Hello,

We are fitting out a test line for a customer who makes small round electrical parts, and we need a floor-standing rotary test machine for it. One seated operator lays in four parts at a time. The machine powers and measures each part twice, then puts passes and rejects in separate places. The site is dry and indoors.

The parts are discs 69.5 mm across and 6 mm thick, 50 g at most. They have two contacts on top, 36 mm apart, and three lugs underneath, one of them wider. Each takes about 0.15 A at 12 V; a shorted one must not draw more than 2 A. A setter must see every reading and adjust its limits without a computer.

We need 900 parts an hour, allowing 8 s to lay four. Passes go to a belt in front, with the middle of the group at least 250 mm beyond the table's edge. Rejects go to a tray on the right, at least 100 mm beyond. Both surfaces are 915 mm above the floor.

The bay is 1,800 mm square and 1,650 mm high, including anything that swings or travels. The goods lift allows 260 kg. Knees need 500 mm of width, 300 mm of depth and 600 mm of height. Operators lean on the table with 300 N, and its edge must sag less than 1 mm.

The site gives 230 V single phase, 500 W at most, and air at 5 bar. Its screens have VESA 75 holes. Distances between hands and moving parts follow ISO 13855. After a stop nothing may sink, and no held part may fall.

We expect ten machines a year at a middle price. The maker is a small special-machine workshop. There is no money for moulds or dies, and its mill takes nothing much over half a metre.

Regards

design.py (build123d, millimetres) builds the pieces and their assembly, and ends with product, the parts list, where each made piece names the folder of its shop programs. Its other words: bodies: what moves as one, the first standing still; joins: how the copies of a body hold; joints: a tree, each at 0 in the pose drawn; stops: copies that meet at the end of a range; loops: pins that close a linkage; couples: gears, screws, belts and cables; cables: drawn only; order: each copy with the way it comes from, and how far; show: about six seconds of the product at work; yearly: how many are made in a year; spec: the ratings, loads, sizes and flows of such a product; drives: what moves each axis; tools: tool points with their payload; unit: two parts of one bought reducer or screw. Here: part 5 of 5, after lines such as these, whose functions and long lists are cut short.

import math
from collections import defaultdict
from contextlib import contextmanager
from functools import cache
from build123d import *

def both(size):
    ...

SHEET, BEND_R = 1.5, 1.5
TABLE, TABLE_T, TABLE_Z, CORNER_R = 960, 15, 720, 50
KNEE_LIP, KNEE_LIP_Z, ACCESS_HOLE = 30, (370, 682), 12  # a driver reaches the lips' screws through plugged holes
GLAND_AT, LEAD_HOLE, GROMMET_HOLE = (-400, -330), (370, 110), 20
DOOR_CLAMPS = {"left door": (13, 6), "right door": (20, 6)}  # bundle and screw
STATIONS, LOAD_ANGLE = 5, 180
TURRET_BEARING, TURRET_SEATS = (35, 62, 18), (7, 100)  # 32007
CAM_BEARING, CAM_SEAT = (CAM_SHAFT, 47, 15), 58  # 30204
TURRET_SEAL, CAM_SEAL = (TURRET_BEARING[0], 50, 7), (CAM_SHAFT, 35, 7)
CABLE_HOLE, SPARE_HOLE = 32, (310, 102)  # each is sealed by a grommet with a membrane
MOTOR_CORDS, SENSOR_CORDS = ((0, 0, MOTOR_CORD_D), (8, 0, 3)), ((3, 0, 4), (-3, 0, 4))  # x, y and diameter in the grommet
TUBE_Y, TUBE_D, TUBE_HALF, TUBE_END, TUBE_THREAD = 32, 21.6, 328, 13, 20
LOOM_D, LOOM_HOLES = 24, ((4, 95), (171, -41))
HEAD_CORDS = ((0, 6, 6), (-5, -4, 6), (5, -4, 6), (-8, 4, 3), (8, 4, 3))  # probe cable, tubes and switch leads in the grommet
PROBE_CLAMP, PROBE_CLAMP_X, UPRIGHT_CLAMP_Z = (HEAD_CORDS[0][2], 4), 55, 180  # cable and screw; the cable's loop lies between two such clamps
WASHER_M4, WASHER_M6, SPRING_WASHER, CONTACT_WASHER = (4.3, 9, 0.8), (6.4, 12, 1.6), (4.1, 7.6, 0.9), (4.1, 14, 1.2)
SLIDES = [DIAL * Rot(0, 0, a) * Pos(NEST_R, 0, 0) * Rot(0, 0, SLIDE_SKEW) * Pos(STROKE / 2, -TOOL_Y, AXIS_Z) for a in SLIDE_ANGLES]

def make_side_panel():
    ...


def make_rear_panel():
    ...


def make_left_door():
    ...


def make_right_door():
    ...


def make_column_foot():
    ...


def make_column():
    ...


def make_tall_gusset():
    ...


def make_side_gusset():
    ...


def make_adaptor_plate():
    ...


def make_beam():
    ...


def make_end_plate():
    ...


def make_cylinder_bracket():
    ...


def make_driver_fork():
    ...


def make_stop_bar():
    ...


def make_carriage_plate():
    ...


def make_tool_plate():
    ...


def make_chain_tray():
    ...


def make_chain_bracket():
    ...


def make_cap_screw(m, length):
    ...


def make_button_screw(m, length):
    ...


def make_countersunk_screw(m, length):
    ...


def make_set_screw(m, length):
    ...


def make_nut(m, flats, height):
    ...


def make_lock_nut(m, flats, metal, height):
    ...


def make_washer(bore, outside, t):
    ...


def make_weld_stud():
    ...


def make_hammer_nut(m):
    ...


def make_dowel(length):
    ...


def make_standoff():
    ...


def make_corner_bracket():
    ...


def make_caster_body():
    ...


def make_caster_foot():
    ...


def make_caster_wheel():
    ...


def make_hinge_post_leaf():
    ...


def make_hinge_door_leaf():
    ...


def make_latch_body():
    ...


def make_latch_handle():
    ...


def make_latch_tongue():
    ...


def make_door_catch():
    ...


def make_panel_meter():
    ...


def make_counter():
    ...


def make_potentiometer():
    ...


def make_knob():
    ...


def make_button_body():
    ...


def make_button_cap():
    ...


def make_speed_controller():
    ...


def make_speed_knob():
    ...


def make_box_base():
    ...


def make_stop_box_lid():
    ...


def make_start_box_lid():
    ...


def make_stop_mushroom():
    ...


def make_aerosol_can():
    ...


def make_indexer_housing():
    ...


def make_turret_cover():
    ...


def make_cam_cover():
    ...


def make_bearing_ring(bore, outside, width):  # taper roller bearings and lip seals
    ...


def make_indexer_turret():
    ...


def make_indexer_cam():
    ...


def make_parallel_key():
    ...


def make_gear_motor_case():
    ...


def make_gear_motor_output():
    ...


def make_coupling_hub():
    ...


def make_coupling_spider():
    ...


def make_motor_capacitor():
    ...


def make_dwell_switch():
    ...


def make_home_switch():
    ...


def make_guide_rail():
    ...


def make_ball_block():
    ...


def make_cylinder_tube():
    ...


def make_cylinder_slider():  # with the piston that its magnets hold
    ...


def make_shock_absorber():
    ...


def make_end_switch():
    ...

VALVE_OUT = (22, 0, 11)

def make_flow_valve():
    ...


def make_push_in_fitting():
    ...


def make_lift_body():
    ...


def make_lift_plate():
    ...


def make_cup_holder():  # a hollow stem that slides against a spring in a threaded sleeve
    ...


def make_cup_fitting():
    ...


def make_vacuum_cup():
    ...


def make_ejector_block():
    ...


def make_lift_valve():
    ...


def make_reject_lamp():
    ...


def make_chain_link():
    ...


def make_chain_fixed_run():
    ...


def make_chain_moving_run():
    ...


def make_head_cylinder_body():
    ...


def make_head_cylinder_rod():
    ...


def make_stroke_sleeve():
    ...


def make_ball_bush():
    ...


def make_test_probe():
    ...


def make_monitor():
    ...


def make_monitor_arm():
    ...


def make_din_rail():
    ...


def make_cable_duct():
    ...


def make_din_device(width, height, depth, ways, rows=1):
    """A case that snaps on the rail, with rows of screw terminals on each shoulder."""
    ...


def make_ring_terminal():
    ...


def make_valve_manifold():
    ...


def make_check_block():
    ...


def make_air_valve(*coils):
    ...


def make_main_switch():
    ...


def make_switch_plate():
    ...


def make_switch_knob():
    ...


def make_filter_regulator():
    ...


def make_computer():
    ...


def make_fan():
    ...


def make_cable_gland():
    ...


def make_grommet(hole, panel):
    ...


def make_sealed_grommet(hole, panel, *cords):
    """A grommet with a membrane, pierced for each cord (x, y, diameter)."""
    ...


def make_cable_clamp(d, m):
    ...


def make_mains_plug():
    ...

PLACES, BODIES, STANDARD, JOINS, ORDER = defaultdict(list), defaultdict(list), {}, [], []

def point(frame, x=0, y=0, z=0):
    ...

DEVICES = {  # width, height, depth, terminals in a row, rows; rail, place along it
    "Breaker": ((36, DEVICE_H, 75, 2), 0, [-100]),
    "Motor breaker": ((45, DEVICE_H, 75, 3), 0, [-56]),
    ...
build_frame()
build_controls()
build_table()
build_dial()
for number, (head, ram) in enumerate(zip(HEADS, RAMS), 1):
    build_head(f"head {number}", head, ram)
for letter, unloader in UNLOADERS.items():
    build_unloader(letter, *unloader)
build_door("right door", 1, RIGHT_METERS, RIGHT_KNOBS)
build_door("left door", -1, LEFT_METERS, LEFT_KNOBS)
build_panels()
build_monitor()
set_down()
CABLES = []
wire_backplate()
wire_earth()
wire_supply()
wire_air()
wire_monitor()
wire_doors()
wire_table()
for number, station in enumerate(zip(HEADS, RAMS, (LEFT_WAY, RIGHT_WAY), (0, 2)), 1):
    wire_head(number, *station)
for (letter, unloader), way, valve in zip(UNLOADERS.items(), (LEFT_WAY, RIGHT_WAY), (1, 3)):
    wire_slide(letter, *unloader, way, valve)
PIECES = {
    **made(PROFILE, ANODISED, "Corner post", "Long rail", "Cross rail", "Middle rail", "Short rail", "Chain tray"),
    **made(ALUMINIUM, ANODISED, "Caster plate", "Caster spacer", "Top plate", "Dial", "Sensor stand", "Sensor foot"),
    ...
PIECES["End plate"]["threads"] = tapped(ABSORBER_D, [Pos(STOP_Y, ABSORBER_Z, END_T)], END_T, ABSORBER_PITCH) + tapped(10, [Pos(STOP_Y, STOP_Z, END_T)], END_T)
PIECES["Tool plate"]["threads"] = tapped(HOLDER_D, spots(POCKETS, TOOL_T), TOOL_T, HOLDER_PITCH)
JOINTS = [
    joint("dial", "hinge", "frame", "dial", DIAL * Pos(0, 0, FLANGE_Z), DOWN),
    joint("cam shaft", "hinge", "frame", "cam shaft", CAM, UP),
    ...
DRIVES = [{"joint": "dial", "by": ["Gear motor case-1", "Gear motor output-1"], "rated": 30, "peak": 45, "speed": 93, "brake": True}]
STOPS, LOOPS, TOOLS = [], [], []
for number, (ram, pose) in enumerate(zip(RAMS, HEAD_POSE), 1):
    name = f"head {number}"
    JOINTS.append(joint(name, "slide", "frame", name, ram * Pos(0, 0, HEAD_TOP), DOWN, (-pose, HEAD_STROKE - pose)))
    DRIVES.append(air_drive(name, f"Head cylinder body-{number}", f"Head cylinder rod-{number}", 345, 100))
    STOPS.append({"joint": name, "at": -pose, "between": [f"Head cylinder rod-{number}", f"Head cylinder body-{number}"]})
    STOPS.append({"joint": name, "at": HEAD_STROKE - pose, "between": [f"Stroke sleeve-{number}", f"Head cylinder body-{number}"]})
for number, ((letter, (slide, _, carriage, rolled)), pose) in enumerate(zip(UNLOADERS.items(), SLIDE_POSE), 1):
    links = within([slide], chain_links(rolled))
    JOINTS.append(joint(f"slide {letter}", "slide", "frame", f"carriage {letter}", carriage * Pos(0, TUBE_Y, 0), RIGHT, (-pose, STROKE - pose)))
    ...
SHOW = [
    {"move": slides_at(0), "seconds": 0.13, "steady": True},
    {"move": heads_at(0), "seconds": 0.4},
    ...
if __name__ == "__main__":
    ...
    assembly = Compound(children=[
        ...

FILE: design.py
        *[place * make_column_foot() for place in PLACES["Column foot"]],  # Column foot
        *[place * make_column() for place in PLACES["Column"]],  # Column
        *[place * make_tall_gusset() for place in PLACES["Tall gusset"]],  # Tall gusset
        *[place * make_side_gusset() for place in PLACES["Side gusset"]],  # Side gusset
        *[place * make_adaptor_plate() for place in PLACES["Adaptor plate"]],  # Adaptor plate
        *[place * make_beam() for place in PLACES["Beam"]],  # Beam
        *[place * make_cylinder_bracket() for place in PLACES["Cylinder bracket"]],  # Cylinder bracket
        *[place * make_end_plate() for place in PLACES["End plate"]],  # End plate
        *[place * make_stop_bar() for place in PLACES["Stop bar"]],  # Stop bar
        *[place * make_driver_fork() for place in PLACES["Driver fork"]],  # Driver fork
        *[place * make_carriage_plate() for place in PLACES["Carriage plate"]],  # Carriage plate
        *[place * make_tool_plate() for place in PLACES["Tool plate"]],  # Tool plate
        *[place * make_chain_tray() for place in PLACES["Chain tray"]],  # Chain tray
        *[place * make_chain_bracket() for place in PLACES["Chain bracket"]],  # Chain bracket
        *[place * make_left_door() for place in PLACES["Left door"]],  # Left door
        *[place * make_right_door() for place in PLACES["Right door"]],  # Right door
        *[place * make_side_panel() for place in PLACES["Side panel"]],  # Side panel
        *[place * make_rear_panel() for place in PLACES["Rear panel"]],  # Rear panel
        *[place * make_corner_bracket() for place in PLACES["Corner bracket"]],  # Corner bracket
        *[place * make_ring_terminal() for place in PLACES["Earth terminal"]],  # Earth terminal
        *[place * make_door_catch() for place in PLACES["Door catch"]],  # Door catch
        *[place * make_din_rail() for place in PLACES["DIN rail"]],  # DIN rail
        *[place * make_cable_duct() for place in PLACES["Cable duct"]],  # Cable duct
        *[place * make_standoff() for place in PLACES["Standoff"]],  # Standoff
        *[place * make_din_device(*DEVICES["Breaker"][0]) for place in PLACES["Breaker"]],  # Breaker
        *[place * make_din_device(*DEVICES["Motor breaker"][0]) for place in PLACES["Motor breaker"]],  # Motor breaker
        *[place * make_din_device(*DEVICES["Contactor"][0]) for place in PLACES["Contactor"]],  # Contactor
        *[place * make_din_device(*DEVICES["Safety relay"][0]) for place in PLACES["Safety relay"]],  # Safety relay
        *[place * make_din_device(*DEVICES["Two-hand relay"][0]) for place in PLACES["Two-hand relay"]],  # Two-hand relay
        *[place * make_din_device(*DEVICES["Test supply"][0]) for place in PLACES["Test supply"]],  # Test supply
        *[place * make_din_device(*DEVICES["Control supply"][0]) for place in PLACES["Control supply"]],  # Control supply
        *[place * make_din_device(*DEVICES["Controller"][0]) for place in PLACES["Controller"]],  # Controller
        *[place * make_din_device(*DEVICES["Terminal strip"][0]) for place in PLACES["Terminal strip"]],  # Terminal strip
        *[place * make_sealed_grommet(CABLE_HOLE, TABLE_T, *SENSOR_CORDS) for place in PLACES["Table grommet"]],  # Table grommet
        *[place * make_sealed_grommet(CABLE_HOLE, TABLE_T, *MOTOR_CORDS) for place in PLACES["Motor grommet"]],  # Motor grommet
        *[place * make_sealed_grommet(CABLE_HOLE, TABLE_T, *HEAD_CORDS) for place in PLACES["Head grommet"]],  # Head grommet
        *[place * make_sealed_grommet(CABLE_HOLE, TABLE_T, (0, 0, LOOM_D)) for place in PLACES["Loom grommet"]],  # Loom grommet
        *[place * make_sealed_grommet(CABLE_HOLE, TABLE_T) for place in PLACES["Blind grommet"]],  # Blind grommet
        *[place * make_sealed_grommet(ACCESS_HOLE, SHEET) for place in PLACES["Hole plug"]],  # Hole plug
        *[place * make_box_base() for place in PLACES["Stop box base"]],  # Stop box base
        *[place * make_stop_box_lid() for place in PLACES["Stop box lid"]],  # Stop box lid
        *[place * make_stop_mushroom() for place in PLACES["Stop mushroom"]],  # Stop mushroom
        *[place * make_box_base() for place in PLACES["Start box base"]],  # Start box base
        *[place * make_start_box_lid() for place in PLACES["Start box lid"]],  # Start box lid
        *[place * make_weld_stud() for place in PLACES["Weld stud"]],  # Weld stud
        *[place * make_valve_manifold() for place in PLACES["Valve manifold"]],  # Valve manifold
        *[place * make_check_block() for place in PLACES["Check block"]],  # Check block
        *[place * make_air_valve(*both(11)) for place in PLACES["Two-hand valve"]],  # Two-hand valve
        *[place * make_air_valve(0) for place in PLACES["Dump valve"]],  # Dump valve
        *[place * make_computer() for place in PLACES["Computer"]],  # Computer
        *[place * make_cable_gland() for place in PLACES["Cable gland"]],  # Cable gland
        *[place * make_caster_body() for place in PLACES["Caster body"]],  # Caster body
        *[place * make_caster_foot() for place in PLACES["Caster foot"]],  # Caster foot
        *[place * make_caster_wheel() for place in PLACES["Caster wheel"]],  # Caster wheel
        *[place * make_indexer_housing() for place in PLACES["Indexer housing"]],  # Indexer housing
        *[place * make_indexer_turret() for place in PLACES["Indexer turret"]],  # Indexer turret
        *[place * make_indexer_cam() for place in PLACES["Indexer cam"]],  # Indexer cam
        *[place * make_bearing_ring(*TURRET_BEARING) for place in PLACES["Turret bearing"]],  # Turret bearing
        *[place * make_turret_cover() for place in PLACES["Turret cover"]],  # Turret cover
        *[place * make_bearing_ring(*TURRET_SEAL) for place in PLACES["Turret seal"]],  # Turret seal
        *[place * make_bearing_ring(*CAM_BEARING) for place in PLACES["Cam bearing"]],  # Cam bearing
        *[place * make_cam_cover() for place in PLACES["Cam cover"]],  # Cam cover
        *[place * make_bearing_ring(*CAM_SEAL) for place in PLACES["Cam seal"]],  # Cam seal
        *[place * make_parallel_key() for place in PLACES["Parallel key"]],  # Parallel key
        *[place * make_coupling_hub() for place in PLACES["Coupling hub"]],  # Coupling hub
        *[place * make_coupling_spider() for place in PLACES["Coupling spider"]],  # Coupling spider
        *[place * make_gear_motor_case() for place in PLACES["Gear motor case"]],  # Gear motor case
        *[place * make_gear_motor_output() for place in PLACES["Gear motor output"]],  # Gear motor output
        *[place * make_motor_capacitor() for place in PLACES["Motor capacitor"]],  # Motor capacitor
        *[place * make_dwell_switch() for place in PLACES["Dwell switch"]],  # Dwell switch
        *[place * make_home_switch() for place in PLACES["Home switch"]],  # Home switch
        *[place * make_ball_bush() for place in PLACES["Ball bush"]],  # Ball bush
        *[place * make_head_cylinder_body() for place in PLACES["Head cylinder body"]],  # Head cylinder body
        *[place * make_head_cylinder_rod() for place in PLACES["Head cylinder rod"]],  # Head cylinder rod
        *[place * make_stroke_sleeve() for place in PLACES["Stroke sleeve"]],  # Stroke sleeve
        *[place * make_flow_valve() for place in PLACES["Flow valve"]],  # Flow valve
        *[place * make_test_probe() for place in PLACES["Test probe"]],  # Test probe
        *[place * make_cable_clamp(*PROBE_CLAMP) for place in PLACES["Probe cable clamp"]],  # Probe cable clamp
        *[place * make_guide_rail() for place in PLACES["Guide rail"]],  # Guide rail
        *[place * make_ball_block() for place in PLACES["Ball block"]],  # Ball block
        *[place * make_cylinder_tube() for place in PLACES["Cylinder tube"]],  # Cylinder tube
        *[place * make_cylinder_slider() for place in PLACES["Cylinder slider"]],  # Cylinder slider
        *[place * make_end_switch() for place in PLACES["End switch"]],  # End switch
        *[place * make_shock_absorber() for place in PLACES["Shock absorber"]],  # Shock absorber
        *[place * make_lift_body() for place in PLACES["Lift body"]],  # Lift body
        *[place * make_lift_plate() for place in PLACES["Lift plate"]],  # Lift plate
        *[place * make_push_in_fitting() for place in PLACES["Push-in fitting"]],  # Push-in fitting
        *[place * make_lift_valve() for place in PLACES["Lift valve"]],  # Lift valve
        *[place * make_ejector_block() for place in PLACES["Ejector block"]],  # Ejector block
        *[place * make_cup_holder() for place in PLACES["Cup holder"]],  # Cup holder
        *[place * make_cup_fitting() for place in PLACES["Cup fitting"]],  # Cup fitting
        *[place * make_vacuum_cup() for place in PLACES["Vacuum cup"]],  # Vacuum cup
        *[place * make_chain_fixed_run() for place in PLACES["Chain fixed run"]],  # Chain fixed run
        *[place * make_chain_link() for place in PLACES["Chain link"]],  # Chain link
        *[place * make_chain_moving_run() for place in PLACES["Chain moving run"]],  # Chain moving run
        *[place * make_reject_lamp() for place in PLACES["Reject lamp"]],  # Reject lamp
        *[place * make_hinge_post_leaf() for place in PLACES["Hinge post leaf"]],  # Hinge post leaf
        *[place * make_hinge_door_leaf() for place in PLACES["Hinge door leaf"]],  # Hinge door leaf
        *[place * make_cable_clamp(*DOOR_CLAMPS["left door"]) for place in PLACES["Left door cable clamp"]],  # Left door cable clamp
        *[place * make_cable_clamp(*DOOR_CLAMPS["right door"]) for place in PLACES["Right door cable clamp"]],  # Right door cable clamp
        *[place * make_panel_meter() for place in PLACES["Panel meter"]],  # Panel meter
        *[place * make_potentiometer() for place in PLACES["Potentiometer"]],  # Potentiometer
        *[place * make_knob() for place in PLACES["Knob"]],  # Knob
        *[place * make_latch_body() for place in PLACES["Latch body"]],  # Latch body
        *[place * make_latch_handle() for place in PLACES["Latch handle"]],  # Latch handle
        *[place * make_latch_tongue() for place in PLACES["Latch tongue"]],  # Latch tongue
        *[place * make_counter() for place in PLACES["Counter"]],  # Counter
        *[place * make_button_body() for place in PLACES["Button body"]],  # Button body
        *[place * make_button_cap() for place in PLACES["Button cap"]],  # Button cap
        *[place * make_speed_controller() for place in PLACES["Speed controller"]],  # Speed controller
        *[place * make_speed_knob() for place in PLACES["Speed knob"]],  # Speed knob
        *[place * make_fan() for place in PLACES["Fan"]],  # Fan
        *[place * make_main_switch() for place in PLACES["Main switch"]],  # Main switch
        *[place * make_switch_plate() for place in PLACES["Switch plate"]],  # Switch plate
        *[place * make_switch_knob() for place in PLACES["Switch knob"]],  # Switch knob
        *[place * make_grommet(GROMMET_HOLE, SHEET) for place in PLACES["Panel grommet"]],  # Panel grommet
        *[place * make_filter_regulator() for place in PLACES["Filter regulator"]],  # Filter regulator
        *[place * make_monitor_arm() for place in PLACES["Monitor arm"]],  # Monitor arm
        *[place * make_monitor() for place in PLACES["Monitor"]],  # Monitor
        *[place * make_aerosol_can() for place in PLACES["Aerosol can"]],  # Aerosol can
        *[place * make_mains_plug() for place in PLACES["Mains plug"]],  # Mains plug
        *[place * make_nut(14, 19, 6) for place in PLACES["Absorber nut"]],  # Absorber nut
        *[place * make_nut(22, 27, 5) for place in PLACES["Button nut"]],  # Button nut
        *[place * make_button_screw(4, 6) for place in PLACES["Button screw M4x6"]],  # Button screw M4x6
        *[place * make_button_screw(4, 10) for place in PLACES["Button screw M4x10"]],  # Button screw M4x10
        *[place * make_button_screw(4, 12) for place in PLACES["Button screw M4x12"]],  # Button screw M4x12
        *[place * make_button_screw(4, 16) for place in PLACES["Button screw M4x16"]],  # Button screw M4x16
        *[place * make_button_screw(4, 35) for place in PLACES["Button screw M4x35"]],  # Button screw M4x35
        *[place * make_button_screw(6, 12) for place in PLACES["Button screw M6x12"]],  # Button screw M6x12
        *[place * make_button_screw(6, 16) for place in PLACES["Button screw M6x16"]],  # Button screw M6x16
        *[place * make_button_screw(8, 16) for place in PLACES["Button screw M8x16"]],  # Button screw M8x16
        *[place * make_cap_screw(3, 6) for place in PLACES["Cap screw M3x6"]],  # Cap screw M3x6
        *[place * make_cap_screw(3, 10) for place in PLACES["Cap screw M3x10"]],  # Cap screw M3x10
        *[place * make_cap_screw(3, 25) for place in PLACES["Cap screw M3x25"]],  # Cap screw M3x25
        *[place * make_cap_screw(3, 30) for place in PLACES["Cap screw M3x30"]],  # Cap screw M3x30
        *[place * make_cap_screw(4, 10) for place in PLACES["Cap screw M4x10"]],  # Cap screw M4x10
        *[place * make_cap_screw(4, 12) for place in PLACES["Cap screw M4x12"]],  # Cap screw M4x12
        *[place * make_cap_screw(4, 16) for place in PLACES["Cap screw M4x16"]],  # Cap screw M4x16
        *[place * make_cap_screw(4, 25) for place in PLACES["Cap screw M4x25"]],  # Cap screw M4x25
        *[place * make_cap_screw(4, 40) for place in PLACES["Cap screw M4x40"]],  # Cap screw M4x40
        *[place * make_cap_screw(5, 10) for place in PLACES["Cap screw M5x10"]],  # Cap screw M5x10
        *[place * make_cap_screw(5, 12) for place in PLACES["Cap screw M5x12"]],  # Cap screw M5x12
        *[place * make_cap_screw(5, 16) for place in PLACES["Cap screw M5x16"]],  # Cap screw M5x16
        *[place * make_cap_screw(5, 20) for place in PLACES["Cap screw M5x20"]],  # Cap screw M5x20
        *[place * make_cap_screw(5, 25) for place in PLACES["Cap screw M5x25"]],  # Cap screw M5x25
        *[place * make_cap_screw(5, 45) for place in PLACES["Cap screw M5x45"]],  # Cap screw M5x45
        *[place * make_cap_screw(6, 16) for place in PLACES["Cap screw M6x16"]],  # Cap screw M6x16
        *[place * make_cap_screw(6, 20) for place in PLACES["Cap screw M6x20"]],  # Cap screw M6x20
        *[place * make_cap_screw(6, 25) for place in PLACES["Cap screw M6x25"]],  # Cap screw M6x25
        *[place * make_cap_screw(6, 30) for place in PLACES["Cap screw M6x30"]],  # Cap screw M6x30
        *[place * make_cap_screw(8, 20) for place in PLACES["Cap screw M8x20"]],  # Cap screw M8x20
        *[place * make_cap_screw(8, 25) for place in PLACES["Cap screw M8x25"]],  # Cap screw M8x25
        *[place * make_cap_screw(8, 30) for place in PLACES["Cap screw M8x30"]],  # Cap screw M8x30
        *[place * make_cap_screw(8, 50) for place in PLACES["Cap screw M8x50"]],  # Cap screw M8x50
        *[place * make_cap_screw(8, 90) for place in PLACES["Cap screw M8x90"]],  # Cap screw M8x90
        *[place * make_washer(*CONTACT_WASHER) for place in PLACES["Contact washer M4"]],  # Contact washer M4
        *[place * make_countersunk_screw(3, 10) for place in PLACES["Countersunk screw M3x10"]],  # Countersunk screw M3x10
        *[place * make_countersunk_screw(5, 16) for place in PLACES["Countersunk screw M5x16"]],  # Countersunk screw M5x16
        *[place * make_dowel(20) for place in PLACES["Dowel 6x20"]],  # Dowel 6x20
        *[place * make_dowel(24) for place in PLACES["Dowel 6x24"]],  # Dowel 6x24
        *[place * make_dowel(30) for place in PLACES["Dowel 6x30"]],  # Dowel 6x30

        *[place * make_dowel(45) for place in PLACES["Dowel 6x45"]],  # Dowel 6x45
        *[place * make_nut(8, 13, 4) for place in PLACES["End switch nut"]],  # End switch nut
        *[place * make_nut(16, 22, 5) for place in PLACES["Gland nut"]],  # Gland nut
        *[place * make_hammer_nut(4) for place in PLACES["Hammer nut M4"]],  # Hammer nut M4
        *[place * make_hammer_nut(5) for place in PLACES["Hammer nut M5"]],  # Hammer nut M5
        *[place * make_hammer_nut(6) for place in PLACES["Hammer nut M6"]],  # Hammer nut M6
        *[place * make_nut(10, 16, 5) for place in PLACES["Holder nut"]],  # Holder nut
        *[place * make_nut(19, 24, 4) for place in PLACES["Latch nut"]],  # Latch nut
        *[place * make_lock_nut(4, 7, 3.2, 5) for place in PLACES["Lock nut M4"]],  # Lock nut M4
        *[place * make_lock_nut(5, 8, 4.7, 6.2) for place in PLACES["Lock nut M5"]],  # Lock nut M5
        *[place * make_nut(24, 32, 8) for place in PLACES["Nose nut"]],  # Nose nut
        *[place * make_nut(4, 7, 3.2) for place in PLACES["Nut M4"]],  # Nut M4
        *[place * make_nut(10, 16, 8.4) for place in PLACES["Nut M10"]],  # Nut M10
        *[place * make_nut(7, 10, 2) for place in PLACES["Potentiometer nut"]],  # Potentiometer nut
        *[place * make_nut(10, 16, 5) for place in PLACES["Ram nut"]],  # Ram nut
        *[place * make_set_screw(5, 10) for place in PLACES["Set screw M5x10"]],  # Set screw M5x10
        *[place * make_set_screw(5, 12) for place in PLACES["Set screw M5x12"]],  # Set screw M5x12
        *[place * make_set_screw(10, 80) for place in PLACES["Set screw M10x80"]],  # Set screw M10x80
        *[place * make_washer(*SPRING_WASHER) for place in PLACES["Spring washer M4"]],  # Spring washer M4
        *[place * make_nut(12, 18, 6) for place in PLACES["Switch nut"]],  # Switch nut
        *[place * make_nut(20, 26, 5) for place in PLACES["Tube nut"]],  # Tube nut
        *[place * make_washer(*WASHER_M4) for place in PLACES["Washer M4"]],  # Washer M4
        *[place * make_washer(*WASHER_M6) for place in PLACES["Washer M6"]],  # Washer M6
    ])

product = {
    "name": "Five-station dial test machine with two unloading slides",
    "yearly": 10,
    "pieces": PIECES,
    "bodies": dict(BODIES),
    "joins": JOINS,  # screws of the moving bodies and the dwell cam's set screw also get thread-locking compound
    "joints": JOINTS,
    "stops": STOPS,
    "loops": LOOPS,
    "couples": [{"follows": "cam shaft", "drive": "dial", "ratio": STATIONS, "between": ["Indexer cam-1", "Indexer turret-1"], "unit": True}],
    "drives": DRIVES,
    "tools": TOOLS,
    # Rails and what they feed:
    #   230 V, 2.5 A of 10: plug, cord, gland, main switch, breaker, and from it both supplies and the motor breaker. Both doors are locked by the latch's key.
    #     Earth: from the cord to the strip, and on by one lead each to backplate, frame, top plate, floor pan, knee well, both panels, both doors, the control supply and the motor.
    #   230 V switched, 1.6 A (4.5 A at the start): motor breaker set to 1.6 A, two contactors in series, door lead, speed controller, motor cable, motor and brake.
    #     The PLC starts an index only with heads and lifts up, and stops the motor if the dwell switch is not seen within 1 s; it lowers a lift only at an end switch.
    #   24 V, 5.1 A of 6.5: control supply; PLC, both relays and, by the terminal strip's fuses, meters, counters, fan, computer and, through it, the monitor.
    #     Stop and reset buttons: their leads to the safety relay, which drops the dump valve and the supply of the two-hand relay's contacts.
    #     Start buttons, 724 apart: their leads to the two-hand relay, which drops both contactors and both coils of the two-hand valve, and checks that they have dropped.
    #       So dial, heads, slides and lifts move only while both buttons are held, whatever the PLC does; measuring and vacuum go on while the operator loads.
    #     PLC inputs, 33 of 40: the eight meters' limit contacts by a lead from each door; door buttons; dwell, home, end and reed switches (the lifts' by the chains' signal cables); both relays; motor breaker.
    #     PLC outputs, 39 of 40, 0.13 A each at most: run and brake, manifold valves, ejectors, lift valves, reject lamp, counters, button lamps and relay coils.
    #   12 V, 1.2 A of 4.5, for the parts alone: test supply (trimmed up by the 1.3 V that a line drops), strip, meter, relay board (6.8 ohms, relay, self-resetting fuse), probes, 0.15 A a part.
    #     A shorted part draws 1.5 A. Each head's relays close in turn, and that of a failed part opens at once, so the rail carries 3.9 A at most.
    #     Each knob sets its meter's high limit, and the meter's key the low one; the contact closes only between them, so an open part fails as a shorted one does.
    #     The PLC carries each pocket's result round with the dial: slide A takes the passes, slide B the rejects.
    #     The computer logs the readings by an RS-485 lead from each door.
    #   Air, 0.5 MPa: filter regulator, then the dump valve, which refills slowly. From it, one tube through each chain to the ejectors, whose check valves keep the parts on the cups.
    #     An ejector blows off by itself for a set time when its output goes off. All four suck as the lift comes down; those whose parts are to stay go off as it rises, the others at the set-down.
    #     On through the two-hand valve to the manifold, with two tubes to each head and slide, and by a second tube through each chain to the lift's valve.
    #     When either valve vents, pilot checks shut both sides of every cylinder: nothing sinks or runs on, and the throttles have air to work against at the restart.
    "cables": CABLES,
    "order": ORDER,
    "show": SHOW,
    "spec": {
        "grams": 250000,
        "volts": 230,
        "watts": 500,
        "mates": [["Monitor-1", "VESA 75"]],
        "flows": [{"of": "air", "bar": 5, "in": point(PLACES["Flow valve"][4], VALVE_OUT[0] - 3, 0, VALVE_OUT[2]), "out": point(SLIDES[0], 23 - TUBE_HALF, TUBE_Y), "bore": 2.5}],
    },
}
